**Background**

Survey firms map quarries, forests and power lines with a lidar scanner carried under a drone. They need a quadcopter that a two-person crew can take to the site in a car, put together there and fly all day, scan after scan. Our small aircraft workshop will build 40 a year. It is a premium product: data quality and reliability come before price.

**Goals**

- Carry the customer's scanner: 1.4 kg, 95 mm wide, about 145 mm long and 150 mm high under a 30 mm neck, with two M4 holes in each flank, 32 mm apart. It needs 11 to 34 V, 19 W.
- In flight, give the scanner a clear view to 75° either side of straight down.
- Pass on to it no more than half of the rotors' once-per-turn vibration in a hover.
- Hover for at least 30 minutes with the scanner.
- Lift at least 1.5 times the take-off weight at full thrust.
- Let the crew change batteries without cutting power to the electronics, and take the scanner off by hand.

**Constraints**

- Take-off mass 8.8 kg, with scanner and batteries.
- No more than 1.5 m wide or long over the turning propellers.
- For transport it comes apart with at most one hand tool, and no piece is longer than 0.8 m. A rotor must not be able to go on where it would turn the wrong way.
- On the ground the scanner stands at least 150 mm clear.
- Landings at 3 g, with a sideways drag of a quarter of the upward load.
- Light rain, and air up to 40 °C.
- The workshop machines metal and prints nylon powder. It has no composite lay-up, and its printer bed is shorter than 400 mm.

## Design

**What it weighs, and what that asks of the rotors**

Two battery packs (3.5 kg), the scanner (1.4 kg) and four motors with propellers (0.95 kg) already make 5.85 kg. The 8.8 kg target leaves under 3 kg for everything else. With printed skins I estimate about 4.2 kg, so I size all loads for 10 kg, or 98 N.

Each rotor then hovers at 24.5 N. A 20 x 6.7 inch propeller sweeps 0.203 m², which takes 172 W of ideal power. Four of them at about 55 % overall efficiency draw 1,250 W, or, with the scanner, roughly 57 A at 22.2 V. Two 20 Ah packs, used to 90 %, last 36 Ah / 57 A = 38 minutes. A 15 inch propeller would need a third more power and last 28 minutes, which fails.

The motor is a bought 340 rpm/V outrunner, driving directly. Hover needs about 0.63 N m against 0.7 N m rated. Full thrust of 43 N needs 0.63 x 43 / 24.5 = 1.1 N m. The controller's 45 A a phase gives 1.25 N m. At 5,000 rpm the windings generate 14.7 V, so a pack at 19.5 V still has voltage in hand.

**Getting the legs out of the scanner's sight**

The scanner's window is 176 mm above the ground. Legs that reach from the hull to a steady track cut its view beyond about 60°. Fixed legs that clear 75° from a window 150 mm up would need skids 560 mm out on each side. That gives a landing more than twice the sideways lever about the legs' roots.

I therefore keep the skids 315 mm out and swing the legs up by 65°. The raised skids are then about 190 mm above the window, and nothing of the airframe stands below its horizon.

**Holding a landing with a small motor**

A 3 g landing puts 147 N up and 37 N outward on each skid. About the hinge that is 147 x 0.175 + 37 x 0.362 = 39 N m. A geared motor on the hinge would have to hold all of it.

Instead, a 16 mm gear motor turns an M4 screw, whose nut works in a slot of the leg's lever. The thread's slope is 0.06, well under its friction, so it locks itself. With the leg down, the nut bears 19 mm from the hinge and sees 2.1 kN. About 1.3 kN of that goes along the screw: 1,300 / 8.8 mm² = 150 MPa in 420 stainless bar of 800 MPa. The rest goes into the cheek plates. A slotted coupling keeps thrust off the motor.

Raising a leg of about 0.28 kg, with its centre less than 315 mm out, takes up to 0.9 N m. The drive is rated at 1.3 N m. The nut travels 23 mm, which takes 4 s at 500 rpm.

Each leg has a 14 mm square carbon tube inside a nylon fairing. The tube sees 89 N x 252 mm = 22.4 N m, or 107 MPa. Lever and knee are milled from 7075, because they carry still more bending, 30 to 34 N m, through thin sections.

**Arms that come off, and go back the right way**

Folding arms would save the crew some work. However, their 39 A leads would flex at every fold, and a broken arm would mean opening the hull. I make each arm a plug-in unit. A turned spigot enters a turned socket, one threaded collar draws it home, and a blind-mate plug in its middle carries power and signal. A key stands left or right according to the rotor's direction, so an upright arm enters only where its rotor turns correctly. The collar takes a pin spanner, the one tool needed.

The key does not stop a spare propeller of the wrong hand. Two 3 mm pins in each motor's cap therefore enter blind holes under the propeller's hub, and stand mirrored for the other hand. A propeller that is of the wrong hand, upside down or undrilled stays 4 mm off its seat, where its screws reach only 12 - 2 - 5 - 4 = 1 mm into the cap and cannot be tightened. The shop drills caps and propellers, spares too, on a jig. Different screw spacings would take two sorts of motor.

A nylon arm alone, 24 x 36 mm with a 1.2 mm wall, would bend about 20 mm at full thrust. A 20 x 18 mm carbon tube inside it brings that to under 4 mm, and sees 43 N x 346 mm / 270 mm³ = 55 MPa. The nylon is left as fairing, lead duct and motor pod.

The speed controllers sit on finned spreaders in the arms' aft flanks, in a wash of about 7 m/s. Inside the closed hull they would heat the batteries.

**A hull that the shop can make**

Carbon shells need lay-up, and moulding tools would be spread over only 40 hulls a year. I sinter the shells in PA12, with 1.6 to 1.8 mm walls. The hull is 400 mm long, so each shell is bonded from a front and a rear piece. The joint between upper and lower shells runs through the arm axes, so the sockets are laid in and bonded between them.

Landing loads need more than the thin skin: both retracts bolt through the lower shell to one 2 mm aluminium deck, which also carries boards, autopilot and radio, and two 3 mm webs of the shell join their pockets across the hull. Turned and milled pieces are 6061 unless stress or wear asks for another metal. Flat sheet pieces are laser-cut.

**Keeping rotor shake from the scanner**

The scanner has its own inertial unit, so I isolate the whole unit. It hangs between two side plates under a carrier, on four silicone dampers of 4 N/mm. With 1.55 kg on 16 N/mm it swings at 16 Hz up and down. The rotors turn at about 63 Hz in a hover, so some 7 % comes through.

Roll asks for dampers as soft as that. They stand 85 mm out, against a radius of gyration of 51 mm, and the scanner's centre hangs some 90 mm below them, so their sideways stiffness counts too. If they are half as stiff sideways, the unit rolls at 16 x √(85² + 90² / 2) / 51 = 33 Hz, and some 40 % comes through. Dampers of 14 N/mm would put roll at 50 Hz or more, and pass on 170 %. A 3 g landing stretches the soft ones by 46 N / 16 N/mm = 2.9 mm, within the lanyards' 5 mm of slack. Wire lanyards catch it if a damper tears. To take it off, the crew unscrews its cable plug, opens the lanyards' screw links and undoes four thumb nuts, all by hand.

**Power without a break**

A single 40 Ah pack could not be changed live. Two packs side by side can: on the ground each feeds through an ideal diode. In flight, transistors bridge the diodes, so that the packs share up to 160 A and take braking current.

Leads run under the battery tray to the arm sockets, then in each arm's keel below the tube. Motor and switch leads of each retract share one sealed plug. Autopilot, radio, camera and satellite receivers are bought.

**Order of assembly, and service**

The lower shell takes deck, retracts, rails and sockets, and the upper shell is then bonded on. Antennas, belly cover, legs, arms and scanner follow, and the battery tray goes in last through the hatch.

With its leg, the scanner and the rail below it taken off, a retract comes out downward after one plug and four screws. The deck is 298 mm wide and the hatch opening 184 mm, so the deck stays in for life. The power board comes out through the hatch. The interface board's front screws lie 6.5 mm under the hatch ledge and need a ball-ended key.

**Check against the brief**

- Scanner carried, and off by hand: met. Its side plates stand 95 mm apart with holes 32 mm apart, and the packs give it 19.5 to 25.2 V, at up to 1 A through a 2 A fuse.
- View to 75°: met with legs up; clear to the horizontal.
- Vibration: by calculation 7 % straight up and down, and some 40 % in roll if the dampers are half as stiff sideways; to be tested.
- Hover: 37 minutes estimated at 10.2 kg, 32 with smaller packs; to be tested. If a parachute then adds 0.5 kg, 27 Ah / 55 A = 29 minutes falls short, even before the 13 W of autopilot, radio, camera and receivers. The smaller packs may go in only if a hover at that weight still lasts 30 minutes.
- Thrust: 4 x 43 / 100 = 1.72 times the weight; to be tested on the bench.
- Live battery change: provided by the diodes; to be tested.
- Mass: missed, about 10.2 kg against 8.8, and 2 % above the weight that I sized for. The printed skins are the price of having no lay-up. Two 15 Ah packs would save 3.5 x 10 / 40 = 0.9 kg and, at the lower weight, still hover for 27 Ah / 51 A = 32 minutes. Will you accept the remaining 0.5 kg, and a parachute on top?
- Size: met, 1,328 mm each way.
- Transport: met. The skid is longest at 714 mm; an arm with its propeller turned along it is 685 mm.
- Rotor direction: met, by the key for the arms and by the pins in the motor caps for spare propellers.
- Scanner clearance: met, 174 mm.
- Landing: missed until the legs and their mounts are sized for a landing on one end of a skid; then to be drop-tested. With the load at the middle of the skid, the M3 leg screws see about 170 MPa in 303 stainless, which leaves little in hand. If one end of a skid takes it all, 152 N x 324 mm / 136 mm³ puts 360 MPa into the skid tube of 12 x 8 mm. One of 12 x 10 mm would see 560 MPa, which may break it. Such a landing also bends the leg fore and aft, with 147 N x 346 mm = 51 N m, so skid tube, skid tee, leg tube, knee, lever, hinge, leg screws and the retracts' mounts in the hull must be worked out for it.
- Rain: to be tested. Hull and arm joints are sealed, but the retracts are open and greased. The nylon hatch may lose some squeeze on its foam when warm.
- Air at 40 °C: to be tested, above all the controllers at full thrust.
- Workshop: no lay-up needed, but the fit in the printer is open. Hull pieces are 356 mm wide, and an arm of 405 mm must lie corner to corner; please give me the bed's exact size.
- Flying all day: not shown. Each flight empties a pair of packs, so the number of packs and chargers has to be worked out.
- Price: not costed.

One weakness comes with four rotors: if one stops, the aircraft cannot hold itself level. It needs a parachute that stops the other rotors and opens by itself; its size and weight have to be worked out.

The model that follows has neither the parachute nor legs, hinges and hull mounts sized for a landing on one end of a skid, and these hold up its release. The smaller packs are not in it either; they wait for your answer and for the hover test.

design.py (build123d, millimetres) builds the pieces and their assembly, and ends with product, the parts list, where each made piece names the folder of its shop programs. Its other words: bodies: what moves as one, the first standing still; joins: how the copies of a body hold; joints: a tree, each at 0 in the pose drawn; stops: copies that meet at the end of a range; loops: pins that close a linkage; couples: gears, screws, belts and cables; followers: pushed along until they touch; cables: drawn only; order: each copy with the way it comes from, and how far; show: about six seconds of the product at work; yearly: how many are made in a year; spec: the ratings, loads, sizes and flows of such a product; drives: what moves each axis; tools: tool points with their payload; balances: it walks, flies, swims or balances. Part 1 of 5:

FILE: design.py
"""Survey quadcopter with retracting legs and a lidar scanner. Nose toward -y, floor at z = 0."""

import math
from bisect import bisect
from functools import cache
from itertools import accumulate

from build123d import *


# ------------------------------------------------------------------ layout
BODY_Z = 478  # the hull's widest line and the arm axes, above the floor
MOTOR_REACH = 580  # body centre to rotor axis
ARM_ANGLES = (225, 315, 45, 135)  # near left, near right, far right, far left
SPINS = (1, -1, 1, -1)  # 1: anticlockwise from above
BLADE_ANGLES = (-33, 30, -43, 47)
BOND = 0.15  # glue line
PLAY = 0.3  # between printed pieces
SHEET = 2  # deck and small plates
CLEAR = {2: 2.4, 2.5: 2.9, 3: 3.4, 4: 4.5, 5: 5.5}  # clearance holes
PITCH = {2: 0.4, 2.5: 0.45, 3: 0.5, 4: 0.7, 5: 0.8}
DOWEL_FIT = 0.02  # the seat of an m6 dowel is reamed so much under size
WASHER_T = 0.5  # plain M3 washers, and wave washers as squeezed
INSERT_D, INSERT_L, BOSS_D = 4, 4, 9  # M3 heat-set inserts and their bosses

# ------------------------------------------------------------------ hull, from the body centre
HULL_X, HULL_Y = 178, 200  # half width; half length, rear as front
CROWN, KEEL = (47, 2.4), (112, 2.6)  # height above and depth below the widest line, and how full each is
ROOT, ROOT_R = 206, 31  # arm sockets: centre to mouth, radius at the mouth
BLEND = (28, 62, 46)  # how far round from an arm the hull starts to flow into its socket: beside, above, below
FLARE = (28, 14)  # slope of the skin at the mouth: at its sides, and how much less on top
WALL, BELLY_WALL = 1.6, 1.8  # the lower shell bears retracts and payload
LAP, LAP_WALL = 5, 3.6  # lap seam between the shells
SEAM_Y = {"lower": -7, "upper": -33}  # each shell is longer than the printer, and is bonded from two, at the retracts and under the fairings
FLANGE_X, PEG_AT, SEAM_FLANGE, PEG = {"lower": 152, "upper": 140}, {"lower": (164, -20), "upper": (152, 14)}, 3, (4, 4)
RIB = 2  # webs and bulkheads
CRADLE, CRADLE_W, CRADLE_D, ARCH_W = 161, 14, 55, 220  # inner seat of each socket, and its web under the upper skin
BULKHEAD_Y, BULKHEAD_X = 70, (58, 100)

HATCH_W, HATCH_L, HATCH_R, HATCH_Y = 202, 240, 20, 14
HATCH_SEAT, LEDGE, LEDGE_T = 29, 9, 2
HATCH_WALL, HATCH_EDGE = 1.2, 3
HATCH_FLANGE = 2.2  # bears on the gasket
HATCH_WEB, HATCH_WEB_T = (156, 40, 16), 1  # under each end, it carries the catch's load out to the long sides: wide at the flange, at its lower edge, deep
HATCH_ROWS = [(-108, 45, 50, 25), (-60, 50, 58, 39), (15, 52, 63, 56), (80, 49, 58, 62), (136, 41, 44, 64)]  # y, height at the edge and at the crown, half width of the raised panel
PANEL_STEP, PANEL_BLEND = 1.5, 0.07
GASKET_W, GASKET_T, GASKET_SET, GASKET_INSET = 4, 5, 3.1, 2.5  # soft closed-cell foam, as cut and as squeezed at the catches; about 24 N on each
CATCHES = [(-115, 54, 90), (143, 50, -90)]  # y, height of the nose's underside, way it points
CATCH_D, CATCH_HUB, CATCH_T, CATCH_REACH, CATCH_FIN = 11, 7, 4, 16, 2
CATCH_BASE, CATCH_FLOAT, CATCH_TURN = (16, 3), 0.15, 90
PLINTH, PLINTH_R, PLINTH_SLOPE, PLINTH_H = (30, 26), 2, 25, 14  # arrowhead under each catch: its top, along the hatch and to its point
PAD_D, PAD_RAMP = 7, (9, 3)  # under each nose; its flank rises at 18 degrees, so that the catch draws the hatch down
DETENT_R, STOP_LUG, STOP_SPAN = 5.6, (2, 1.5), 30  # a curved lug in an arc ends the turn, and a sprung ball clicks in at each end
DETENT, DETENT_BALL, DETENT_STROKE, DIMPLE = (3, 4), 2.4, 0.7, (2.4, 0.6, 0.6)
SHOULDER_SCREW, WAVE_WASHER = (4, 8, 7), (4.2, 7, 0.6)  # pivot of a catch: across, long, its thread; the spring that lifts it against the head: bore, outside, working height

EYE_AT, EYE_NORMAL, EYE_ALONG = (64, -165, 29), (0.15, -0.47, 0.87), (30, 33, 13)  # right nose lens
EYE_LENGTH, EYE_R, EYE_ARCH, EYE_PROUD, EYE_DEEP = 46, (7, 9.5), 120, 2, 7
LIGHT_D, PCB = 13, 1.6  # light boards
CAMERA_AT, CAMERA_TILT = (0, -193.5, -38.5), 19
BEZEL_W, BEZEL_H, BEZEL_R, BEZEL_T = 38, 33, (14, 7), 2.5
CAMERA_W, CAMERA_L, CAMERA_THREAD = 19, 16, 12
BUTTON_AT, BUTTON_TILT, BUTTON_D = (35, 166, 31), 21, 12  # arming button

# ------------------------------------------------------------------ antennas, on the right shoulder
# Rows of a lofted body: x along it, y0 to y1 across, z0 to z1 high, how full the section is, height of its widest line
FAIRING_ROWS = [(106, -34, 0, 26, 43, 2.5, 35), (118, -44, 10, 22, 43, 2.5, 34), (138, -74, 20, 8, 44, 2.5, 31), (157, -84, 24, 0, 47, (2.2, 3), 28), (175, -84, 24, 0, 47, (2.2, 3), 28)]
FAIRING_ENDS, FAIRING_WALL = (7, 17), 1.2  # depth of the domed ends
FAIRING_SCREWS, FAIRING_FOOT, FAIRING_SEAT = [(129, -46), (134, 2)], 36.5, 39.5
STALK_AT, STALK_LEAN, STALK_RISE = (146, -55, 52), 16, 39  # its foot; rise to the underside of the dish
STALK_D, STALK_FOOT_D, STALK_BORE, STALK_PEG, STALK_PEG_L, STALK_FLAT = 15, 23, 9, 14, 10, 6.3
DISH_D, DISH_H, DISH_ROOM, DISH_FLOOR = 75, 7, 54, 1.6
DOME_D, DOME_H, DOME_RISE, DOME_EDGE, DOME_BAND = 78, 7, 3, 2, (4, 0.8)  # the band round its rim: high and proud
DOME_SCREW_R, DOME_SEAL, DOME_GROOVE = 34, (57, 2), 1.6  # the screws stand outside the seal
DOME_POCKET = (63, 73, 4.5)  # between the screws: bore, outside, depth
GNSS_D, GNSS_PATCH, GNSS_Z = 52, 30, 4
WHIP_AT, WHIP_LEAN, WHIP_D, WHIP_L = (116, -18, 39.5), (16, 6), 9, (22, 101)  # below and above its knuckle
SMA_D, SMA_HOLE, SMA_PANEL = 6.35, 6.5, 3  # SMA bulkhead socket, 1/4-36
WHIP_BOSS, WHIP_BORES = (15, -2, 5.5), (10.4, 9.6)  # of the fairing: across, from and to; its bore round the nut, and over the seal
WHIP_SEAL, WHIP_SEAL_Z, WHIP_GROOVE = (9, 1.5), 3.3, (11.3, 2.1)  # O-ring on the whip's foot
STANDPIPE_D, STANDPIPE_LAP = 12.4, 4  # carries the stalk's cable way 10 mm above the hull's skin, into the fairing's neck, where it is sealed
DRAIN_D, DRAINS = 4, [(169, -58, 11.5), (169, 7, 19)]  # the fairing's hollow empties at the foot of its rim, each side of the hull's ridge

# ------------------------------------------------------------------ arm coupling, along the arm from the socket's mouth
COLLAR_D, COLLAR_W, COLLAR_THREAD, FINE = 62, 9, 54, 1  # M54 x 1
SOCKET_D, SOCKET_HEAD, BARREL_D, SOCKET_BORE, SOCKET_SEAT, SOCKET_FLOOR, SOCKET_L = 58, 14, 47.4, 45, 11, 51, 54
PILOT_D, PILOT_END, FLANGE_D, FLANGE_T, NECK_D, SLEEVE_D, SLEEVE_L = 44.95, 44, 51, 3, 48, 46, 18
SPIGOT_BORE, SLEEVE_BORE, NOSE_BORE, NOSE_L, PLUG_HOLE = 41.5, 43.5, 33, 4, 23
PILOT_WAIST = (44, -31, -17)  # the pilot bears on a land at each end
PLUG_PLATE_D, PLUG_PLATE_T, PLATE_SCREW_R = 44.4, 2, 19.4
GROOVE_W, SEAL, SEAL_AT, SEAL_ROOT = 1.5, (43, 1), -35, 43.4  # O-ring on the pilot
DRAG_RING, DRAG_AT, DRAG_ROOT = (46, 1), 2, 46.4  # O-ring under the collar, whose drag keeps it from shaking loose
KEY_D, KEY_L, KEY_R, PLUG_SCREW_X = 3, 24, 19, 15  # the key enters before the plug and the thread
KEY_TAIL, KEY_LUG = 6, (17, 20)  # its tail lies in a lug of the hull, which clocks the socket
LOCK_PIN, LOCK_PIN_AT, LOCK_PIN_R, LOCK_HOLE = (3, 8), 9, 27.5, 3.1  # from below through arm and sleeve: sets the rotor upright, and backs up the bond
SPANNER_HOLE, SPANNER_ANGLES = (5.1, 4.5), (240, 300)  # for the 5 mm pin of a spanner DIN 1810 B 58-62, 15 N m; underneath when the collar is tight
COLLAR_GAP, COLLAR_RELIEF, SOCKET_RELIEF = 0.8, (52.4, 2), (54.4, 3)  # the gap keeps the collar off the hull, so that it clamps the flange
COLLAR_END = FLANGE_T - SOCKET_SEAT
ARM_FACE = COLLAR_W + PLAY
PLUG_FACE = -PILOT_END - PLUG_PLATE_T
RING_GROOVES = {"seal": (SEAL_ROOT, SEAL_AT), "drag ring": (DRAG_ROOT, DRAG_AT)}
SPANNER_Z = (COLLAR_GAP + COLLAR_W) / 2

# Turned outlines: (diameter, z)
SOCKET_OUT = [(BARREL_D - 1, -SOCKET_L), (BARREL_D, 0.5 - SOCKET_L), (BARREL_D, -SOCKET_HEAD), (SOCKET_D - 1, -SOCKET_HEAD), (SOCKET_D, 0.5 - SOCKET_HEAD), (SOCKET_D, 0)]
SOCKET_IN = [(COLLAR_THREAD + 0.6, 0), (COLLAR_THREAD, -0.3), (COLLAR_THREAD, -SOCKET_SEAT), (SOCKET_BORE + 2, -SOCKET_SEAT), (SOCKET_BORE, -SOCKET_SEAT - 2), (SOCKET_BORE, -SOCKET_FLOOR), (PLUG_HOLE, -SOCKET_FLOOR)]
SPIGOT_NOSE = [(PILOT_D - 1, -PILOT_END), (PILOT_D, 1 - PILOT_END), (PILOT_D, -SOCKET_SEAT), (FLANGE_D - 0.6, -SOCKET_SEAT), (FLANGE_D, 0.3 - SOCKET_SEAT), (FLANGE_D, COLLAR_END)]
SPIGOT_TAIL = [(SLEEVE_D - 1, ARM_FACE + SLEEVE_L), (SLEEVE_D, ARM_FACE + SLEEVE_L - 0.5), (SLEEVE_D, ARM_FACE), (NECK_D - 0.6, ARM_FACE), (NECK_D, ARM_FACE - 0.3), (NECK_D, COLLAR_END), (FLANGE_D, COLLAR_END)]
SPIGOT_IN = [(SLEEVE_BORE + 0.4, ARM_FACE + SLEEVE_L), (SLEEVE_BORE, ARM_FACE + SLEEVE_L - 0.2), (SLEEVE_BORE, COLLAR_END), (SPIGOT_BORE, COLLAR_END - 2), (SPIGOT_BORE, NOSE_L - PILOT_END),
             (NOSE_BORE, NOSE_L - PILOT_END), (NOSE_BORE, -PILOT_END)]
COLLAR_OUT = [(COLLAR_THREAD - 1.6, COLLAR_END), (COLLAR_THREAD, COLLAR_END + 0.8), (COLLAR_THREAD, COLLAR_GAP), (COLLAR_D - 1, COLLAR_GAP), (COLLAR_D, COLLAR_GAP + 0.5), (COLLAR_D, COLLAR_W - 0.5), (COLLAR_D - 1, COLLAR_W)]
COLLAR_IN = [(NECK_D + 1.3, COLLAR_END), (NECK_D + 0.1, COLLAR_END + 0.6), (NECK_D + 0.1, COLLAR_W)]

# ------------------------------------------------------------------ arm, from the body centre
ARM_ROWS = [
    (ROOT + ARM_FACE, -31, 31, -31, 31, 2, 0),
    (231, -27, 27, -26, 28, 2, 2),
    (250, -21, 21, -20, 26, 2, 5),
    (272, -16, 16, -15, 25, (2, 1.8), 9),
    (300, -13, 13, -12, 24, (2, 1.6), 12),
    (330, -12, 12, -12, 24, (2, 1.5), 12),
    (505, -12, 12, -13, 24, (2, 1.5), 12),
    (530, -13, 13, -12, 24, (2.4, 1.5), 12),
    (552, -17, 17, -5, 24, (3, 1.7), 13),
    (574, -21, 21, 6, 24, (3.5, 2.4), 15),
]
ARM_WALL = 1.2
SPAR_D, SPAR_BORE, SPAR_X, SPAR_Z = 20, 18, (199, 534), 10  # carbon tube from inside the spigot to the pod
SPAR_RIBS, SPAR_RIB, SPAR_SEAT, SPAR_WALL = (300, 400, 505), 3, 6, 1.5  # it is bonded into these and into a seat at each end
POD_D, POD_Z, POD_EDGE = 48, (4.5, 25), (3, 0.6)
SEAT_D, SEAT_PROUD, MOTOR_PCD = 36, 0.2, 25  # four M3 on a 25 mm circle
POD_DECK, MOTOR_WASHER = 3, (3.2, 7, 0.6)  # the screws, at 0.5 N m, clamp the pod's deck between seat and backing plate with 4 MPa; conical washers take up its creep
BACKING_W, BACKING_HOLE, POD_WINDOW = 33, 14, (14, 10)  # the tip light's lead comes into the pod by the window
COVER_D, COVER_W, COVER_T, COVER_SCREW_Y, COVER_LEDGE, COVER_RIB = 43, 37, 1.5, 19, 2, 7  # closes the pod from below
ESC, ESC_Z = (42, 13, 5.5), -3.2  # the speed controller lies beside the arm's keel, on the heat spreader
SPREADER_AT, SPREADER_SIZE, SPREADER_SCREW_X = (455, 14), (66, 24, 1.5), 29  # on the aft flank, under the middle of the blade, where the wash is 7 m/s in a hover
FINS, FIN_H, FIN_T, FIN_GAP = 14, 7, 1.2, 2.5  # upright, and open above and below: 6,300 mm2, about 3.4 K/W
BLISTER_L, BLISTER_T, BLISTER_OPENING = (68, 104), 2, (48, 14)  # carries the spreader: its length at the face and at the root
KEEL_WAY, ROOT_WAY = (7.6, -4.8), (8, 5.2, -6)  # the leads run under the spar: bore and height in the ribs; bore, y and height in the root
TIP_LENS_D, TIP_LENS_L, TIP_LENS_AT = 16, 10, (MOTOR_REACH + 21.5, 0, 14)
GROMMET_T, LEAD_GROMMET = 1.5, (12, 8, 16, 2)  # hole, bore, flange, its thickness
LEAD_GROMMET_AT, LEAD_OUTLET = (544, 0, POD_Z[1] - 0.5), 6  # the phase leads enter the motor so far above its seat
LEAD_SLEEVE, LEAD_SLEEVE_ENDS = (6.8, 7.9), (4, 4.5)  # bore and outside; straight into the grommet and toward the motor

# ------------------------------------------------------------------ motor and propeller, from the motor seat
MOTOR_D, CAN_Z, CAP_TOP, CAP_TOP_D, CAN_GROOVES, CAP_WINDOWS = 48.2, (8.5, 28.5), 36, 28, 7, 9
STATOR_D, STATOR_Z, TUBE_D, SLOTS, MAGNETS = 42, (11, 26), 19, 24, 28
SHAFT_D, BEARING, BEARING_Z = 6, (15, 5), (3, 22)  # two 696 bearings
PROP_PILOT, PROP_SCREW_X, HUB_D, HUB_T = 4, 6, 26, 5  # 4 mm pilot, two M3 screws 12 mm apart
HAND_PIN_AT, HAND_PIN_OUT = (3, 6.5), 4  # two 3 x 8 dowels in each cap, mirrored for the other hand, enter blind holes under the hub
# Radius; leading edge ahead and up; trailing edge behind and up; thickness
BLADE_ROWS = [(7, 9, 3, 9, 2, 3.4), (24, 11, 5, 12, 1, 4), (46, 16, 12, 18, -1, 4.5), (70, 22, 16, 23, -3, 5), (94, 23, 15, 25, -4, 5), (124, 21, 11, 23, -4, 4),
              (160, 18, 7, 19, -3, 3), (200, 13, 4, 14, -2, 2.4), (236, 8, 3, 10, 0, 1.8), (254, 1, 3, 6, 2, 1.2)]

# ------------------------------------------------------------------ retract, from its pivot: x outboard, y along the hinge
PIVOT, TOE = (140, 6, 376), 2
LEG_SWING, SCREW_Z, NUT_DOWN = 65, 19, 9
LOCK_LEAN = 40  # of the lever's slot, leg down: a landing bears on the nut 19 mm from the pivot, 2.1 kN at 3 g with drift, and passes into the cheeks and the self-locking screw
PIN_D, BUSH_D, BUSH_FLANGE = 6, 9.5, (12, 0.9)
PAD_AT, GUIDE_PAD_D, GUIDE_PAD_HEAD, GREASE_HOLE = (7.5, 10), 5, 6, 1.5  # brass pad in each cheek, guides the fork sideways
LEVER_T, FRAME_T, CHEEK_T, ROOF, NOSE_X = 14, 16, 3, 32, 19.5
CHEEK_EAR = [(10.5, ROOF), (11.5, ROOF + 1), (NOSE_X, ROOF + 1)]  # stands up beside the mount plate, and backs the outer dowel
CHEEK_OUTLINE = [CHEEK_EAR[-1], (NOSE_X, 3), (6, -8), (-9, -8), (-16, -14), (-28, -17), (-45, -17), (-45, ROOF), *CHEEK_EAR[:-1]]
CHEEK_SCREWS, CHEEK_DOWELS, CHEEK_DOWEL_D = [(-19, 29), (-39, 29), (-39, 8)], [(15.5, 29), (-30, 8)], 3
POST_X, BAR_END, FRAME_END, BAR_Z, FOOT_Z = (-33, -27), -51, -58, 26, (4, 12)
FRAME_OUTLINE = [(NOSE_X, ROOF), (NOSE_X, BAR_Z), (POST_X[1], BAR_Z), (POST_X[1], FOOT_Z[0]), (FRAME_END, FOOT_Z[0]), (FRAME_END, FOOT_Z[1]),
                 (POST_X[0], FOOT_Z[1]), (POST_X[0], BAR_Z), (BAR_END, BAR_Z), (BAR_END, ROOF)]
WAIST_X, WAIST_T = (-15.5, 11.5), 7  # the bar is narrow where the fork swings past it
MOUNT_AT, MOUNT_Y, MOUNT_W, MOUNT_T, MOUNT_BARS, MOUNT_NOSE = (0, -46), 16.5, 42, 3, (14, 18), 18  # plate on the frame: a cross bar at each pair of screws, and a spine
FRAME_SCREWS = [(4, 0), (MOUNT_AT[1], 4), (MOUNT_AT[1], -4)]
MOUNT_SCREWS = [(x, y) for x in MOUNT_AT for y in (-MOUNT_Y, MOUNT_Y)]  # driven from below, beside the cheeks, into clinch nuts in the deck
CLINCH = (5.4, 0.9, 7.9, 2)  # M4: shank and body, across and high
MOTOR_PLATE_Z, MOTOR_PLATE_SCREWS, MOTOR_PLATE_DEEP = (FOOT_Z[0], 27), [(y, sum(FOOT_Z) / 2) for y in (-4, 4)], 9
THRUST_BUSH = (4, 8, 8, 12, 2)  # bore, outside, length, flange, its thickness
THRUST_BEARING, THRUST_WASHER_T = (4, 10, 4), 1  # F4-10M, bears the pull of the raised leg
END_FLOAT, FLOAT_NUT = 0.05, (7, 3.2, 5)  # a lock nut behind the bearing sets it: run up until the screw drags, then back a twelfth of a turn; flats, hexagon, height
GEAR_MOTOR_D, GEAR_MOTOR_L, GEAR_SHAFT, GEAR_BOSS, GEAR_SCREW_Y = 16, 40, (3, 10), (6, 1.5), 5.5
LEAD_D, LEAD_X, LEAD_COLLAR, JOURNAL_D = 4, (-49, 21), (9, 2), 3.97  # M4 x 0.7, self-locking
TAIL_D, TAIL_THREAD = 2.98, (-43, -35.5)  # the screw's tail slides in the coupling; the lock nut's thread
COUPLING_D, COUPLING_BORE, COUPLING_X, SET_SCREW_X, SET_SCREW_L = 10, 3.02, (-55.5, -44), -52.5, 4
COUPLING_SLOT = (2, 5)  # drives the cross pin, and lets it slide, so that no thrust reaches the motor
CROSS_PIN_D, CROSS_PIN_L, CROSS_PIN_WALL, CROSS_PIN_X = 1.5, 8, 0.3, -46.5  # spring pin ISO 8752 through the screw's tail
NUT_D, NUT_W, TRUNNION_D, TRUNNION_Y, TRUNNION_ROOT = 10, 7, 8, (-11, 11), 0.4
NUT_FLATS, NUT_FLATS_Y, SLOT_W, SLOT_R, SLOT_OVER = 6, 7.8, 6.08, 1.6, (0.05, 1)  # its flats bear in the cheeks' slots, which end so far past it, leg up and leg down
SHOE_D, SHOE_FLATS, SHOE_BORE, SHOE_Y = 11.5, 10.5, 8.05, (3.6, 7.8)  # one on each trunnion, bears flat in the lever
STRIKER_D, STRIKER_L = 3, 5  # works the limit switches
FORK_OUTLINE = [(24.5, 0), (24.5, 16.5), (9, 19)]  # along and across the lever's slot
FORK_SLOT_AT, FORK_SLOT_W, FORK_GAP, MILL_R = 14.4, 10.56, 7.6, 2.2  # the slot is open, and has its round end here
LEVER_TAIL = [(-13, FOOT_Z[0]), (-32, FOOT_Z[0]), (-32, 0.5), (-7, -4)]  # down stop: the screw draws it tight under the frame's foot, which takes all play out of the lock
GAP_D, GAP_FLOOR, GAP_CUTS = 50, 11.5, [(0, (-12, 20)), (-LEG_SWING, (-22, 4))]  # room for screw and nut, leg down and up: turn, from and to
TANG_AT, TANG_LEAN, TANG_W, TANG_L, SHOULDER_W, LEG_SCREW_AT = (14, -30), 35, 8, 46, 10, (13.5, 35)  # the tang fills the outer half of the leg's socket, and the knee the inner
LEG_SCREW_Y = 1.5  # off the middle, so that a leg turned round takes no screw
LEVER_HEEL, LEVER_HORN = [(-7, -29), (2, -31)], [(18, -14), (14.5, -15), (14.5, -21.5), (8, -21.5), (6.5, -8)]
KNOB, KNOB_NECK, LEG_SCREW_L, LEG_SCREW_WAY = (8, 6), (5.5, 6.5), 15, 7.6
SWITCH, SWITCH_FOOT, SWITCH_PITCH, SWITCH_HOLE = (18.5, 7.5, 5.3), 2.75, 13, 3.3  # on M2.5 screws, it can be set by 0.4 each way
PLUNGER_X, PLUNGER_L, PLUNGER_FREE, PLUNGER_PRESS, PLUNGER_TRAVEL = -3, 4.5, 7.2, 1.2, 2.1  # each is set to trip just before its stop, and the motor's run-on draws the leg tight
TUNNEL_W, TUNNEL_END, TUNNEL_ROOF, TUNNEL_WALL = 43, -92, 5, 1.5  # pocket in the belly
NICHE_END, NICHE_SIDE, NICHE_FLOOR, RETRACT_WAY = -112, -10, 8.8, (12, 2)  # takes the motor's tail and the loop of its lead; the retract slides so far in, and then rises so far
M8_AT, M8_HOLE, M8_THREAD, M8_FLANGE, M8_FRONT, M8_BACK, M8_NUT = (13.5, 0.6), 10.2, 10, (13, 2), 7, 7, (12, 2.5)  # sealed M8 socket in the pocket's end wall, for motor and switches
M8_PLUG, M8_REACH, M8_WAY = (10, 32), 6.5, 28  # the socket comes in through the belly, and then slides so far
BEAM_T, LEAD_WAY_X, LEAD_WAY_Z, LEAD_WAY_D = 3, 19, -85, 8  # two webs join the pockets across the hull, and bear the landing
CHEEK_Y = FRAME_T / 2 + CHEEK_T
FORK_OFFSET = SCREW_Z * math.cos(math.radians(LOCK_LEAN)) - NUT_DOWN * math.sin(math.radians(LOCK_LEAN))  # pivot to the middle of the lever's slot
NUT_UP = (SCREW_Z * math.cos(math.radians(LOCK_LEAN + LEG_SWING)) - FORK_OFFSET) / math.sin(math.radians(LOCK_LEAN + LEG_SWING))
SWITCH_REACH = STRIKER_D / 2 + PLUNGER_FREE - PLUNGER_PRESS
LEAD_COLLAR_X = POST_X[1] + THRUST_BUSH[4]
FLOAT_NUT_X = POST_X[0] - THRUST_BEARING[2] - END_FLOAT
SLOT_X = (NUT_UP - TRUNNION_D / 2 - SLOT_OVER[0], NUT_DOWN + TRUNNION_D / 2 + SLOT_OVER[1])

# ------------------------------------------------------------------ leg, from the skid's axis: x up the leg, z outward
SKID_AT, LEG_LEAN = (175, 0, -362), 22
LEG_ROWS = [
    (17, -10, 10, -10, 10, 2.3, 0),
    (29, -11, 11, -17, 11, (2.2, 1.8), 0),
    (44, -11, 11, -25, 11, (2, 1.5), 0),
    (70, -11, 11, -25, 11, (2, 1.5), 0),
    (236, -11, 11, -25, 11, (2, 1.5), 0),
    (268, -11, 11, -24, 9, (2, 1.5), -2),
    (290, -11, 11, -24, 6, (2, 1.7), -6),
    (315, -11, 11, -26, 0, (2.3, 2.2), -12),
    (345, -11, 11, -32, -8, 2.7, -19),
    (376, -11, 11, -38, -16, 3, -27),
]
LEG_WALL = 1.2
LEG_SPAR_W, LEG_SPAR_BORE, LEG_SPAR_END, LEG_SPAR_TILT = 14, 12, 277, 0.7  # square carbon tube from the tee to the knee
LEG_RIBS, LEG_FOOT, FOOT_SCREWS, FOOT_SCREW_Z = [(59, 7), (150, 3), (240, 3)], 42, (37, 59), 10.7  # place and width of each rib
FOOT_STUDS, STUD_D = [(23, -12.5), (38, -22.5)], 4  # on the slanting end of the leg
KNEE_LAP, KNEE_WAIST, KNEE_PEG, KNEE_NOSE = (2.5, 60), [(53, -3), (48, 0)], (252, 278), (7, 1.6)  # joins spar and tang, metal to metal
PEG_W = LEG_SPAR_BORE - 2 * BOND
BAND_AT, BAND_H, BAND_T, BAND_RIM = 135, 16, 1.4, (1, 2)
SKID_D, SKID_BORE, SKID_L = 12, 8, 714
TEE_T, TEE_L, STEM_L, TEE_CHAMFER, TEE_R = 16, 44, 64, 3, 5.5
BUFFER_D, BUFFER_WALL, END_BUFFER_L, MID_BUFFER_L, BUFFER_LIP = 28, 1.5, 22, 13, 0.5
HUB_ROOM, HUB_LAND = 20, 4  # a hub is hollow between the lands that are bonded to the skid

# ------------------------------------------------------------------ decks and electrics, from the body centre: all
DECK_Z = PIVOT[2] + ROOF + TUNNEL_ROOF - BODY_Z
DECK_W, DECK_Y, WING_X, WING_W = 110, (-112, 136), 149, 48
DECK_POSTS = [(46, -104), (28, 129)]
DECK_WINDOWS = [(0, 74, 82, 76), (0, -86, 54, 34), (47, -84, 9, 26), (-47, -84, 9, 26), (0, -42, 44, 32), (63, 6, 48, 26), (-63, 6, 48, 26), (117, 6, 32, 26), (-117, 6, 32, 26), (0, 6, 56, 26),
                (40, -42, 18, 32), (-40, -42, 18, 32), (0, 124, 42, 13)]
STANDOFF_D, STANDOFF_H = 4.2, 8
POWER_BOARD, POWER_BOARD_Y, INTERFACE_BOARD, INTERFACE_BOARD_Y, BOARD_INSET = (104, 88), 78, (76, 44), -86, 4.5
BATTERY_SOCKET_AT, ARM_OUTLETS, XT60_PITCH, XT60_Z, XT60_OUT = (18, 111), {"near": 55, "far": 87}, 7.2, 4, 7  # the arms' leads plug into the sides of the power board
AUTOPILOT, AUTOPILOT_PAD_T, RADIO, RADIO_Y, RADIO_SCREW_X = (84, 44, 30), 3, (78, 30, 14), -43, 26
TRAY_Z, TRAY_T, TRAY_EAR, TRAY_SCREW_X, STOP_W, STOP_H = -25.5, 1.5, (90, 18), 85, 24, 12  # its ears pass through the hatch opening
TRAY_WINDOWS = [(x, y, 46, 30) for x in (-39, 39) for y in (-58, -19, 19, 58)]
BATTERY, BATTERY_GAP, STRAP_W, STRAP_T, STRAP_Y = (74, 170, 64), 5, 20, 1.2, 14
BATTERY_X = (BATTERY[0] + BATTERY_GAP) / 2
PULL_L, PULL_H, PULL_Y = 60, 5, 45  # webbing loop on each pack, clear of its strap

# ------------------------------------------------------------------ payload, from the floor
BELLY_W, BELLY_L, BELLY_R, BELLY_Y, BELLY_Z, BELLY_RIM = 88, 180, 16, 12, 365, 14
BELLY_SEAL, BELLY_REBATE, BELLY_LIP = (4, 3), (4.6, 2), 8  # foam as cut; its rebate; the rim that stiffens the cover
BELLY_SCREWS = [(x, y) for x in (-39, 39) for y in (-48, 72)]
PAYLOAD_SOCKET_Y, VENT_Y, VENT_D = 76, -40, 14
RAIL_X, RAIL_Z, RAIL_D, RAIL_SEAT, RAIL_DEEP, RAIL_BORE = 85, 364, 12, 12.06, 10, (4.2, 44)  # 12 mm payload rails, drilled deep from each end
HANGER_W, HANGER_L, HANGER_Z, HANGER_Y, HANGER_WALL, HANGER_CHAMFER = 18, 17, (355, 376), 55, 9, 1.5
HANGER_ROOF = 4  # the hull over each hanger
DAMPER_D, DAMPER_H, DAMPER_STUD = 15, 8, 6
LANYARD_D, LANYARD_W, LANYARD_Y, LANYARD_Z, LANYARD_HOLE = 1.5, 7, -5, (341, 372), 3  # slack round each rail and through the carrier, catches the payload if a damper tears
CARRIER_W, CARRIER_L, CARRIER_T, CARRIER_R, PORT_HOLE = 188, 132, 1.5, 9, 54
CARRIER_WINDOWS = [(0, 35, 120, 40), (75, 24, 18, 38), (-75, 24, 18, 38), (76, -29, 18, 28), (-76, -29, 18, 28)]
CARRIER_HOLES = [(44, -54), (53, -58)]  # spare, for other payloads
SIDE_PLATE_Y, SIDE_PLATE_L, SIDE_PLATE_H, SIDE_PLATE_T, SIDE_BAR, SIDE_BAR_SCREW_Y, SIDE_BAR_DEEP = -20, 52, 76, 4, (11, 13), 18, 9
SIDE_WINDOW, SIDE_WINDOW_Y, SCANNER_SCREWS = (14, 48), 13, [(0, -35), (0, -67)]
BAR_WINDOW = (26, 8.5)  # between the screws of the bar
SCANNER_W, SCANNER_Y, SCANNER_Z, SCANNER_NOSE = 95, (-89, 55), (176, 326), (39, -78, -48)
SCANNER_COVER_Z, PORT_Y = (179, 309), -22
CARRIER_TOP = HANGER_Z[0] - DAMPER_H
RAIL_L = 2 * HANGER_Y - HANGER_WALL

# ------------------------------------------------------------------ bought units
BUTTON_HEADS = {2.5: (4.7, 1.4, 1.5), 3: (5.7, 1.65, 2), 4: (7.6, 2.2, 2.5), 5: (9.5, 2.75, 3)}  # ISO 7380: across, high, key
CAP_HEADS = {2: (3.8, 2, 1.5), 2.5: (4.5, 2.5, 2), 3: (5.5, 3, 2.5), 4: (7, 4, 3)}  # ISO 4762
ARM_PLUG, ARM_PLUG_NOSE, ARM_PLUG_FLANGE, ARM_PLUG_PINS = (20, 10), (16, 7, 9), (37, 12), 5
PLUG_BACK, RECEPTACLE_BACK = -38, -64  # along the coupling
RECEPTACLE_FLANGE, RECEPTACLE_SCREW = (40, 13, 2.8), (4, 3, 3)  # it floats on two shoulder screws: across, long, their thread
RECEPTACLE_FLOAT, LEAD_INS = 0.6, (0.8, 0.6)  # each way, against 0.45 that the plug can be off; chamfers of nose and mouth, which draw it into line
XT90, XT90_PITCH, XT90_PIN, XT90_H, XT90_NOSE = (21, 10), 11, 4.4, (16, 16), (17, 7, 10)  # heights of socket and plug
GX_THREAD, GX_FRONT, GX_BACK, GX_PLUG_L = 12, 9.5, 10, 35  # GX12 connector
BUTTON_PANEL, BUTTON_DEPTH, BUTTON_TRAVEL = 6, 23, 1.5
SMA_OUT, SMA_BACK, SMA_HEX = 8, 13, 8
KNUCKLE = (14, 5)
SCANNER_LID_T, SCANNER_PLUGS, SCANNER_SMA_Y, SCANNER_BUTTON, SCANNER_LEAD_Z = 2, (24, -68, 12), -75, (-20, 244, 16), 290
LID_SCREWS, LID_SCREW = [(36, -66), (39, -20), (39, 44)], (4, 1)
PORT_NECK, PORT_RING, PORT_TOP = (44, 338), (50, 343), 357  # diameter and top of the scanner's bayonet

# Where the leads land on the two boards, from the body centre
POWER_LEADS = {"autopilot": (0, 40), "interface": (15, 40), "receiver": (-14, 40), "standby": (-35, 40), "payload": (0, 56)}
INTERFACE_LEADS = {"autopilot": (-12, -68), "power": (15, -68), "radio": (3, -68), "camera": (-5, -104)}
INTERFACE_SIDE_LEADS = {"far arm": (25, -68), "near arm": (25, -104), "light": (14, -104), "motor": (27, -77), "down": (27, -86), "up": (27, -95)}  # on the right; the left mirrors it

# ------------------------------------------------------------------ places
LOW = (Align.CENTER, Align.CENTER, Align.MIN)
HIGH = (Align.CENTER, Align.CENTER, Align.MAX)
CUT = Mode.SUBTRACT
FLIP = Rot(180, 0, 0)
ALONG_X = Plane.YZ.location  # z of a turned piece along x
ALONG_Y = Rot(-90, 0, 0)  # z along y
UPRIGHT = Plane.XZ.location  # an outline drawn flat stands in x and z
SIDES = (1, -1)  # right, left
NESTED = Rot(0, 0, 45)  # arms and legs lie flat, corner to corner in the powder bed


def mirrored(place, side):
    """The same place on the right (1) or on the left (-1)."""
    plane = Plane(place)
    flip = lambda v: (side * v.X, v.Y, v.Z)
    return Plane(flip(plane.origin), x_dir=flip(plane.x_dir), z_dir=flip(plane.z_dir)).location


BODY = Pos(0, 0, BODY_Z)
ARMS = [BODY * Rot(0, 0, angle) for angle in ARM_ANGLES]
ROOTS = [arm * Pos(ROOT, 0, 0) * ALONG_X for arm in ARMS]  # y up
COUPLINGS = [root * Rot(0, 0, -90 * spin) for root, spin in zip(ROOTS, SPINS)]  # key left or right, by the rotor's hand
LOCK = Pos(ROOT + ARM_FACE + LOCK_PIN_AT, 0, -LOCK_PIN_R)
MOTORS = [arm * Pos(MOTOR_REACH, 0, POD_Z[1]) for arm in ARMS]
ROTORS = [motor * Rot(0, 0, blade - angle) for motor, blade, angle in zip(MOTORS, BLADE_ANGLES, ARM_ANGLES)]
MOTOR_SCREWS = PolarLocations(MOTOR_PCD / 2, 4, 45).locations
PLATE_SCREWS = PolarLocations(PLATE_SCREW_R, 3, 30).locations
COVER = Pos(MOTOR_REACH, 0, POD_Z[0] + COVER_T)
COVER_SCREWS = [(0, side * COVER_SCREW_Y) for side in SIDES]
ARM_HANDS = (-1, 1, 1, -1)  # 1: a right arm, whose aft flank is its +y
FLANKS = {hand: Pos(SPREADER_AT[0], hand * SPREADER_AT[1], 0) * Rot(0, 0, 90 - 90 * hand) * UPRIGHT for hand in SIDES}  # y up, z into the arm
SPREADERS = [arm * FLANKS[hand] for arm, hand in zip(ARMS, ARM_HANDS)]
SPREADER_SCREWS = [(side * SPREADER_SCREW_X, 0) for side in SIDES]
BACKING_Z = -2 * SHEET - POD_DECK  # from the motor's seat
TIP_LENS = Pos(TIP_LENS_AT) * ALONG_X
GEARS = [Pos(side * PIVOT[0], *PIVOT[1:]) * Rot(0, 0, 90 - side * (90 + TOE)) for side in SIDES]
LEG = Pos(SKID_AT) * Rot(0, -90 - LEG_LEAN, 0) * FLIP
TANG = Pos(TANG_AT[0], 0, TANG_AT[1]) * Rot(0, 180 - TANG_LEAN, 0)  # z down the tang, x inboard
LEG_SCREWS = [TANG * Pos(TANG_W, LEG_SCREW_Y, z) * ALONG_X for z in LEG_SCREW_AT]
LEG_SPAR = Rot(0, LEG_SPAR_TILT, 0)
FORK = Rot(0, 0, LOCK_LEAN)  # in the lever's outline, x along its slot
SHOE = Pos(NUT_DOWN, 0, SCREW_Z) * Rot(0, -LOCK_LEAN, 0)
LEAD_AXIS = Pos(0, 0, SCREW_Z) * ALONG_X
EYE = Plane(EYE_AT, x_dir=Vector(EYE_ALONG).project_to_plane(Plane((0, 0, 0), z_dir=EYE_NORMAL)), z_dir=EYE_NORMAL).location
CAMERA = Pos(CAMERA_AT) * Rot(90 + CAMERA_TILT, 0, 0)
BUTTON = Pos(BUTTON_AT) * Rot(-BUTTON_TILT, 0, 0)
STALK = Pos(STALK_AT) * Rot(0, STALK_LEAN, 0)
DISH = Pos(STALK_AT) * Pos(STALK_RISE * math.tan(math.radians(STALK_LEAN)), 0, STALK_RISE)
WHIP = Pos(WHIP_AT) * Rot(0, WHIP_LEAN[0], 0)
DOME_SCREWS = PolarLocations(DOME_SCREW_R, 3, 0).locations
CATCH_PLACES = [Pos(0, y, z - CATCH_HUB) * Rot(0, 0, way) for y, z, way in CATCHES]
DETENTS = [place * Pos(-DETENT_R, 0, 0) for place in CATCH_PLACES]
HANGERS = [Pos(side * RAIL_X, end * HANGER_Y, RAIL_Z) * Rot(0, 0, 90 - 90 * end) for side in SIDES for end in (-1, 1)]
SIDE_PLATES = [Pos(side * SCANNER_W / 2, SIDE_PLATE_Y, CARRIER_TOP - CARRIER_T) * Rot(0, 0, 90 - 90 * side) * ALONG_X for side in SIDES]
SIDE_BAR_SCREWS = [(side * (SCANNER_W + SIDE_BAR[0]) / 2, SIDE_PLATE_Y + y) for side in SIDES for y in (-SIDE_BAR_SCREW_Y, SIDE_BAR_SCREW_Y)]
BOARD_Z = DECK_Z + STANDOFF_H
BOARD_TOP = BOARD_Z + PCB
LEGS = [gear * LEG for gear in GEARS]
SKIDS = [gear * Pos(SKID_AT) * ALONG_Y for gear in GEARS]
END_BUFFERS = [skid * Pos(0, 0, end * (SKID_L - END_BUFFER_L) / 2) for skid in SKIDS for end in SIDES]
MID_BUFFERS = [skid * Pos(0, 0, end * (TEE_L + MID_BUFFER_L) / 2) for skid in SKIDS for end in SIDES]
EYES, DISHES, WHIPS = ([BODY * mirrored(place, side) for side in SIDES] for place in (EYE * Pos(0, 0, -EYE_DEEP), DISH, WHIP))
BATTERY_SOCKETS = [BODY * Pos(side * BATTERY_SOCKET_AT[0], BATTERY_SOCKET_AT[1], BOARD_TOP) for side in SIDES]
PAYLOAD_SOCKET = Pos(0, PAYLOAD_SOCKET_Y, BELLY_Z) * FLIP
DAMPERS = [Pos(*tuple(place.position)[:2], CARRIER_TOP) for place in HANGERS]


def board_holes(size):
    return [(i * (size[0] / 2 - BOARD_INSET), j * (size[1] / 2 - BOARD_INSET)) for i in SIDES for j in SIDES]


STANDOFFS = [(x, y + middle) for size, middle in ((POWER_BOARD, POWER_BOARD_Y), (INTERFACE_BOARD, INTERFACE_BOARD_Y)) for x, y in board_holes(size)]
DECK_SCREWS = [(side * x, y) for side in SIDES for x, y in DECK_POSTS]
TRAY_SCREWS = [(i * TRAY_SCREW_X, j * BULKHEAD_Y) for i in SIDES for j in SIDES]
RETRACT_SCREWS = [tuple((gear * Pos(x, y)).position)[:2] for gear in GEARS for x, y in MOUNT_SCREWS]
# Limit switches on the rear cheek, leg down and leg up: x, z of the middle between their holes, and the way the plunger points
SWITCHES = [(NUT_DOWN + SWITCH_REACH, SCREW_Z + PLUNGER_X, -1), (NUT_UP - SWITCH_REACH, SCREW_Z + PLUNGER_X, 1)]
SWITCH_SCREWS = [(x, z + k * SWITCH_PITCH / 2) for x, z, _ in SWITCHES for k in SIDES]
SWITCH_Y = CHEEK_Y + SWITCH[2] / 2
SWITCH_PLACES = [gear * Plane((x, side * SWITCH_Y, z), x_dir=(0, 0, -1), z_dir=(0, -way, 0)).location for gear, side in zip(GEARS, SIDES) for x, z, way in SWITCHES]
M8_PLACES = [gear * Pos(TUNNEL_END - TUNNEL_WALL, side * M8_AT[0], M8_AT[1]) * ALONG_X for gear, side in zip(GEARS, SIDES)]
INSERTS = [
    *[BODY * Pos(x, y, DECK_Z) for x, y in DECK_SCREWS],
    *[BODY * Pos(x, y, TRAY_Z) for x, y in TRAY_SCREWS],
    *[Pos(x, y, BELLY_Z) * FLIP for x, y in BELLY_SCREWS],
    *[BODY * place for place in CATCH_PLACES],
    *[BODY * Pos(side * x, y, FAIRING_FOOT) for side in SIDES for x, y in FAIRING_SCREWS],
]


# ================================================================== lofted bodies
def section_wire(x, y0, y1, z0, z1, fullness, mid):
    """The outline across X at x: y0 to y1 wide at height mid, z0 to z1 high. Fullness 2 is an ellipse, less a teardrop, more a rounded square."""
    y, half, edges = (y0 + y1) / 2, (y1 - y0) / 2, []
    for high, power in zip((z1 - mid, z0 - mid), fullness):
        turns = [k * math.pi / 200 for k in range(201)]
        rise = [math.sin(t) ** (2 / power) if 0 < k < 200 else 0 for k, t in enumerate(turns)]
        fine = [Vector(x, y + half * math.copysign(abs(math.cos(t)) ** (2 / power), math.cos(t)), mid + high * r) for t, r in zip(turns, rise)]
        run = [0, *accumulate((b - a).length for a, b in zip(fine, fine[1:]))]
        spots = [(bisect(run, s := run[-1] * k / 12) - 1, s) for k in range(1, 12)]
        points = [fine[0], *(fine[i] + (fine[i + 1] - fine[i]) * ((s - run[i]) / (run[i + 1] - run[i])) for i, s in spots), fine[-1]]
        ways = [Vector(0, 0, way * high).normalized() * (run[-1] / 12) for way in SIDES]
        edges.append(Edge.make_spline(points, ways, parameters=list(range(13)), scale=False))
    return Wire(edges)


def domed(row, depth):
    """Rows that close an end over depth."""
    x, y0, y1, z0, z1, fullness, mid = row
    y = (y0 + y1) / 2
    return [(x + depth * (1 - math.sqrt(1 - f * f)), y + (y0 - y) * f, y + (y1 - y) * f, mid + (z0 - mid) * f, mid + (z1 - mid) * f, fullness, mid) for f in (0.12, 0.3, 0.5, 0.7, 0.87, 0.97, 1)]


def evened(rows):
    """Rows at even steps, on curves that pass through the given ones and never overshoot them."""
    flat = [(*r[:5], *(r[5] if isinstance(r[5], tuple) else (r[5], r[5])), r[6]) for r in rows]
    steps = [math.hypot(b[0] - a[0], max(abs(v - u) for u, v in zip(a[1:5], b[1:5]))) for a, b in zip(flat, flat[1:])]
    rates = [[(v - u) / h for u, v in zip(a, b)] for a, b, h in zip(flat, flat[1:], steps)]
    slopes = [rates[0], *([2 * p * q / (p + q) if p * q > 0 else 0 for p, q in zip(a, b)] for a, b in zip(rates, rates[1:])), rates[-1]]
    out, count = [], max(round(sum(steps) / 14), 16)
    for i in range(count):
        s, k = i * sum(steps) / (count - 1), 0
        while k < len(steps) - 1 and s > steps[k]:
            s, k = s - steps[k], k + 1
        t, h = s / steps[k], steps[k]
        r = [(1 + 2 * t) * (1 - t) ** 2 * a + t * (1 - t) ** 2 * h * p + t * t * (3 - 2 * t) * b + t * t * (t - 1) * h * q for a, b, p, q in zip(flat[k], flat[k + 1], slopes[k], slopes[k + 1])]
        out.append((*r[:5], (r[5], r[6]), r[7]))
    return out


def lofted(rows, wall=0.0, start=None, end=None):
    """A smooth solid along X through rows; with wall, the room inside it. start and end close it with a dome."""
    if wall:
        near = [(rows[max(k - 1, 0)], rows[min(k + 1, len(rows) - 1)]) for k in range(len(rows))]
        rows = [(r[0], *(r[i] + wall * math.hypot(1, (b[i] - a[i]) / (b[0] - a[0])) * (1 if i % 2 else -1) for i in range(1, 5)), *r[5:]) for r, (a, b) in zip(rows, near)]
    if start:
        rows = domed((rows[0][0] + wall, *rows[0][1:]), start - wall) + rows[1:]
    if end:
        rows = rows[:-1] + domed((rows[-1][0] - wall, *rows[-1][1:]), wall - end)[::-1]
    return Solid.make_loft([section_wire(*r) for r in evened(rows)])

def hull_point(turn, angle):
    """A point of the plain hull, angle away from an arm's axis and turn about it."""
    along, across, up = math.cos(angle), math.sin(angle) * math.cos(turn), math.sin(angle) * math.sin(turn)
    high, full = CROWN if up > 0 else KEEL
    size = (math.hypot(along, across) ** full + abs(up) ** full) ** (-1 / full)
    return Vector(HULL_X * (along - across) / 2**0.5, HULL_Y * (along + across) / 2**0.5, high * up) * size


def hull_line(turn, way):
    """A line of the skin, from the hull's middle to the mouth of the socket that points that way."""
    up = math.sin(turn)
    out = Vector(-way.Y, way.X, 0) * math.cos(turn) + Vector(0, 0, up)
    start = math.radians(BLEND[0] + (BLEND[1 if up > 0 else 2] - BLEND[0]) * up**2)
    flare = math.radians(FLARE[0] - FLARE[1] * up)
    a, b = hull_point(turn, start), way * ROOT + out * ROOT_R
    third = (b - a).length / 3
    leave = (hull_point(turn, start - 1e-4) - a).normalized() * third
    arrive = (way * math.cos(flare) - out * math.sin(flare)) * third * (0.6 + 0.3 * max(up, 0) ** 2)
    plain = [hull_point(turn, math.pi / 2 - (math.pi / 2 - start) * k / 4) for k in range(4)]
    blend = [a * (1 - t) ** 3 + (a + leave) * 3 * t * (1 - t) ** 2 + (b - arrive) * 3 * t * t * (1 - t) + b * t**3 for t in (0, 0.27, 0.53, 0.78, 1)]
    return [plain[0] - way * (plain[0].dot(way) + 36), *plain, *blend]


@cache
def hull_half(wall=0.0):
    """The right half of the hull, less wall: a quarter lofted along its arm, and its mirror image."""
    way, count = Vector(1, 1, 0).normalized(), 32
    lines = [hull_line(math.radians(360 * k / count - 45), way) for k in range(count)]
    last, rings = len(lines[0]) - 1, []
    for j in range(last + 1):
        ring = []
        for k, line in enumerate(lines):
            inward = (line[min(j + 1, last)] - line[max(j - 1, 0)]).cross(lines[(k + 1) % count][j] - lines[k - 1][j]).normalized()
            if j in (0, last):  # the two ends stay flat
                inward = (inward - way * inward.dot(way)) / (1 - inward.dot(way) ** 2)
            ring.append(line[j] + inward * wall)
        rings.append(Wire([Edge.make_spline(ring, periodic=True, parameters=list(range(count + 1)))]))
    quarter = (Solid.make_loft(rings) & Solid.make_box(300, 300, 300, Plane((0, 0, -150)))).solid()
    return quarter.fuse(quarter.mirror(Plane.XZ), glue=True)


def slab(z0, z1):
    return Solid.make_box(600, 600, z1 - z0, Plane((-300, -300, z0)))


def nested(shape, turn):
    """A long printed piece as it lies in the powder bed."""
    with BuildPart() as piece:
        add(turn * shape)
    return piece.part


def half_section(outline):
    """The sketch that is revolved about z, from (diameter, z) points."""
    with BuildSketch(Plane.XZ) as sketch:
        with BuildLine():
            Polyline(*[(d / 2, z) for d, z in outline], close=True)
        make_face()
    return sketch.sketch


# ================================================================== hull pieces
def hatch_outline(inset):
    with BuildSketch() as sketch:
        with Locations((0, HATCH_Y)):
            RectangleRounded(HATCH_W - 2 * inset, HATCH_L - 2 * inset, HATCH_R - inset)
    return sketch.sketch


def belly_outline(inset):
    with BuildSketch() as sketch:
        with Locations((0, BELLY_Y)):
            RectangleRounded(BELLY_W - 2 * inset, BELLY_L - 2 * inset, max(BELLY_R - inset, 2))
    return sketch.sketch


def eye_outline(grow):
    """Two circles and their tangents."""
    (r0, r1), half = (r + grow for r in EYE_R), EYE_LENGTH / 2
    sine = (r1 - r0) / EYE_LENGTH
    cosine = math.sqrt(1 - sine**2)
    with BuildSketch() as sketch:
        with BuildLine():
            low = ThreePointArc((-half - r0 * sine, r0 * cosine), (-half - r0, 0), (-half - r0 * sine, -r0 * cosine))
            high = ThreePointArc((half - r1 * sine, -r1 * cosine), (half + r1, 0), (half - r1 * sine, r1 * cosine))
            Line(low @ 1, high @ 0)
            Line(high @ 1, low @ 0)
        make_face()
    return sketch.sketch


def plinth_outline():
    """About a catch's axis; the hatch lies toward +x."""
    (width, length), edge = PLINTH, HATCH_Y - HATCH_L / 2 - CATCHES[0][0]
    with BuildSketch() as sketch:
        Polygon((edge + 1, -width / 2), (edge + 1, width / 2), (edge - length, 0), align=None)
        fillet(sketch.vertices(), PLINTH_R)
    return sketch.sketch


def stop_lug_outline():
    """About a catch's axis."""
    with BuildSketch() as sketch:
        with BuildLine(mode=Mode.PRIVATE):
            arc = CenterArc((0, 0), DETENT_R, -STOP_SPAN / 2, STOP_SPAN)
        SlotArc(arc, STOP_LUG[0])
    return sketch.sketch


def bezel_outline(grow):
    with BuildSketch() as sketch:
        Rectangle(BEZEL_W + 2 * grow, BEZEL_H + 2 * grow)
        fillet(sketch.vertices().group_by(Axis.Y)[-1], BEZEL_R[0] + grow)
        fillet(sketch.vertices().group_by(Axis.Y)[0], BEZEL_R[1] + grow)
    return sketch.sketch


MOUTHS = [Rot(0, 0, angle) * Pos(ROOT, 0, 0) * ALONG_X for angle in (45, -45)]


@cache
def socket_seats():
    """Seats and webs of the two right sockets, and the room that the sockets take."""
    keys = [mouth * Rot(0, 0, turn) * Pos(KEY_R, 0, -SOCKET_L - KEY_TAIL) for mouth, turn in zip(MOUTHS, (0, 180))]
    with BuildPart() as seats:
        with Locations(*MOUTHS):
            with Locations((0, 0, 1)):
                Cylinder(ROOT_R + SOCKET_HEAD, SOCKET_HEAD + 1, align=HIGH)
                Cylinder(ROOT_R, SOCKET_HEAD + 1 + RIB, align=HIGH)  # shoulder under the socket's head
            with Locations((0, 0, CRADLE - ROOT)):
                Cylinder(CRADLE_D / 2, CRADLE_W)
                Box(CRADLE_D + CRADLE_W, 2 * KEEL[0], RIB + 1)
                Box(RIB, 2 * KEEL[0], ROOT - CRADLE - 2, align=LOW)
        with Locations(*[key * Pos(-BOSS_D / 2, 0, 0) for key in keys]):
            Box(*KEY_LUG, CRADLE - ROOT + SOCKET_L + KEY_TAIL, align=(Align.MIN, Align.CENTER, Align.MIN))
    with BuildPart() as bores:
        with Locations(*MOUTHS):
            with Locations((0, 0, 2)):
                Cylinder(SOCKET_D / 2 + BOND, SOCKET_HEAD + 2, align=HIGH)
                Cylinder(BARREL_D / 2 + BOND, SOCKET_L + 4, align=HIGH)
        with Locations(*keys):
            Cylinder(LOCK_HOLE / 2, 2 * KEY_TAIL)
    return seats.part, bores.part


def shell_end(half, level, front):
    """The front or the rear of a shell, from its right half; pegs on the rear one find holes in the front one."""
    y, (x, z), (d, length) = SEAM_Y[level], PEG_AT[level], PEG
    with BuildPart() as end:
        add(half)
        split(bisect_by=Plane.XZ.offset(-y), keep=Keep.TOP if front else Keep.BOTTOM)
        with Locations(Pos(x, y, z) * UPRIGHT):
            if front:
                Cylinder(d / 2 + BOND, length, align=LOW, mode=CUT)
            else:
                Cone(d / 2, d / 2 - 0.3, length, align=LOW)
    return end.part.fuse(end.part.mirror(Plane.YZ), glue=True)
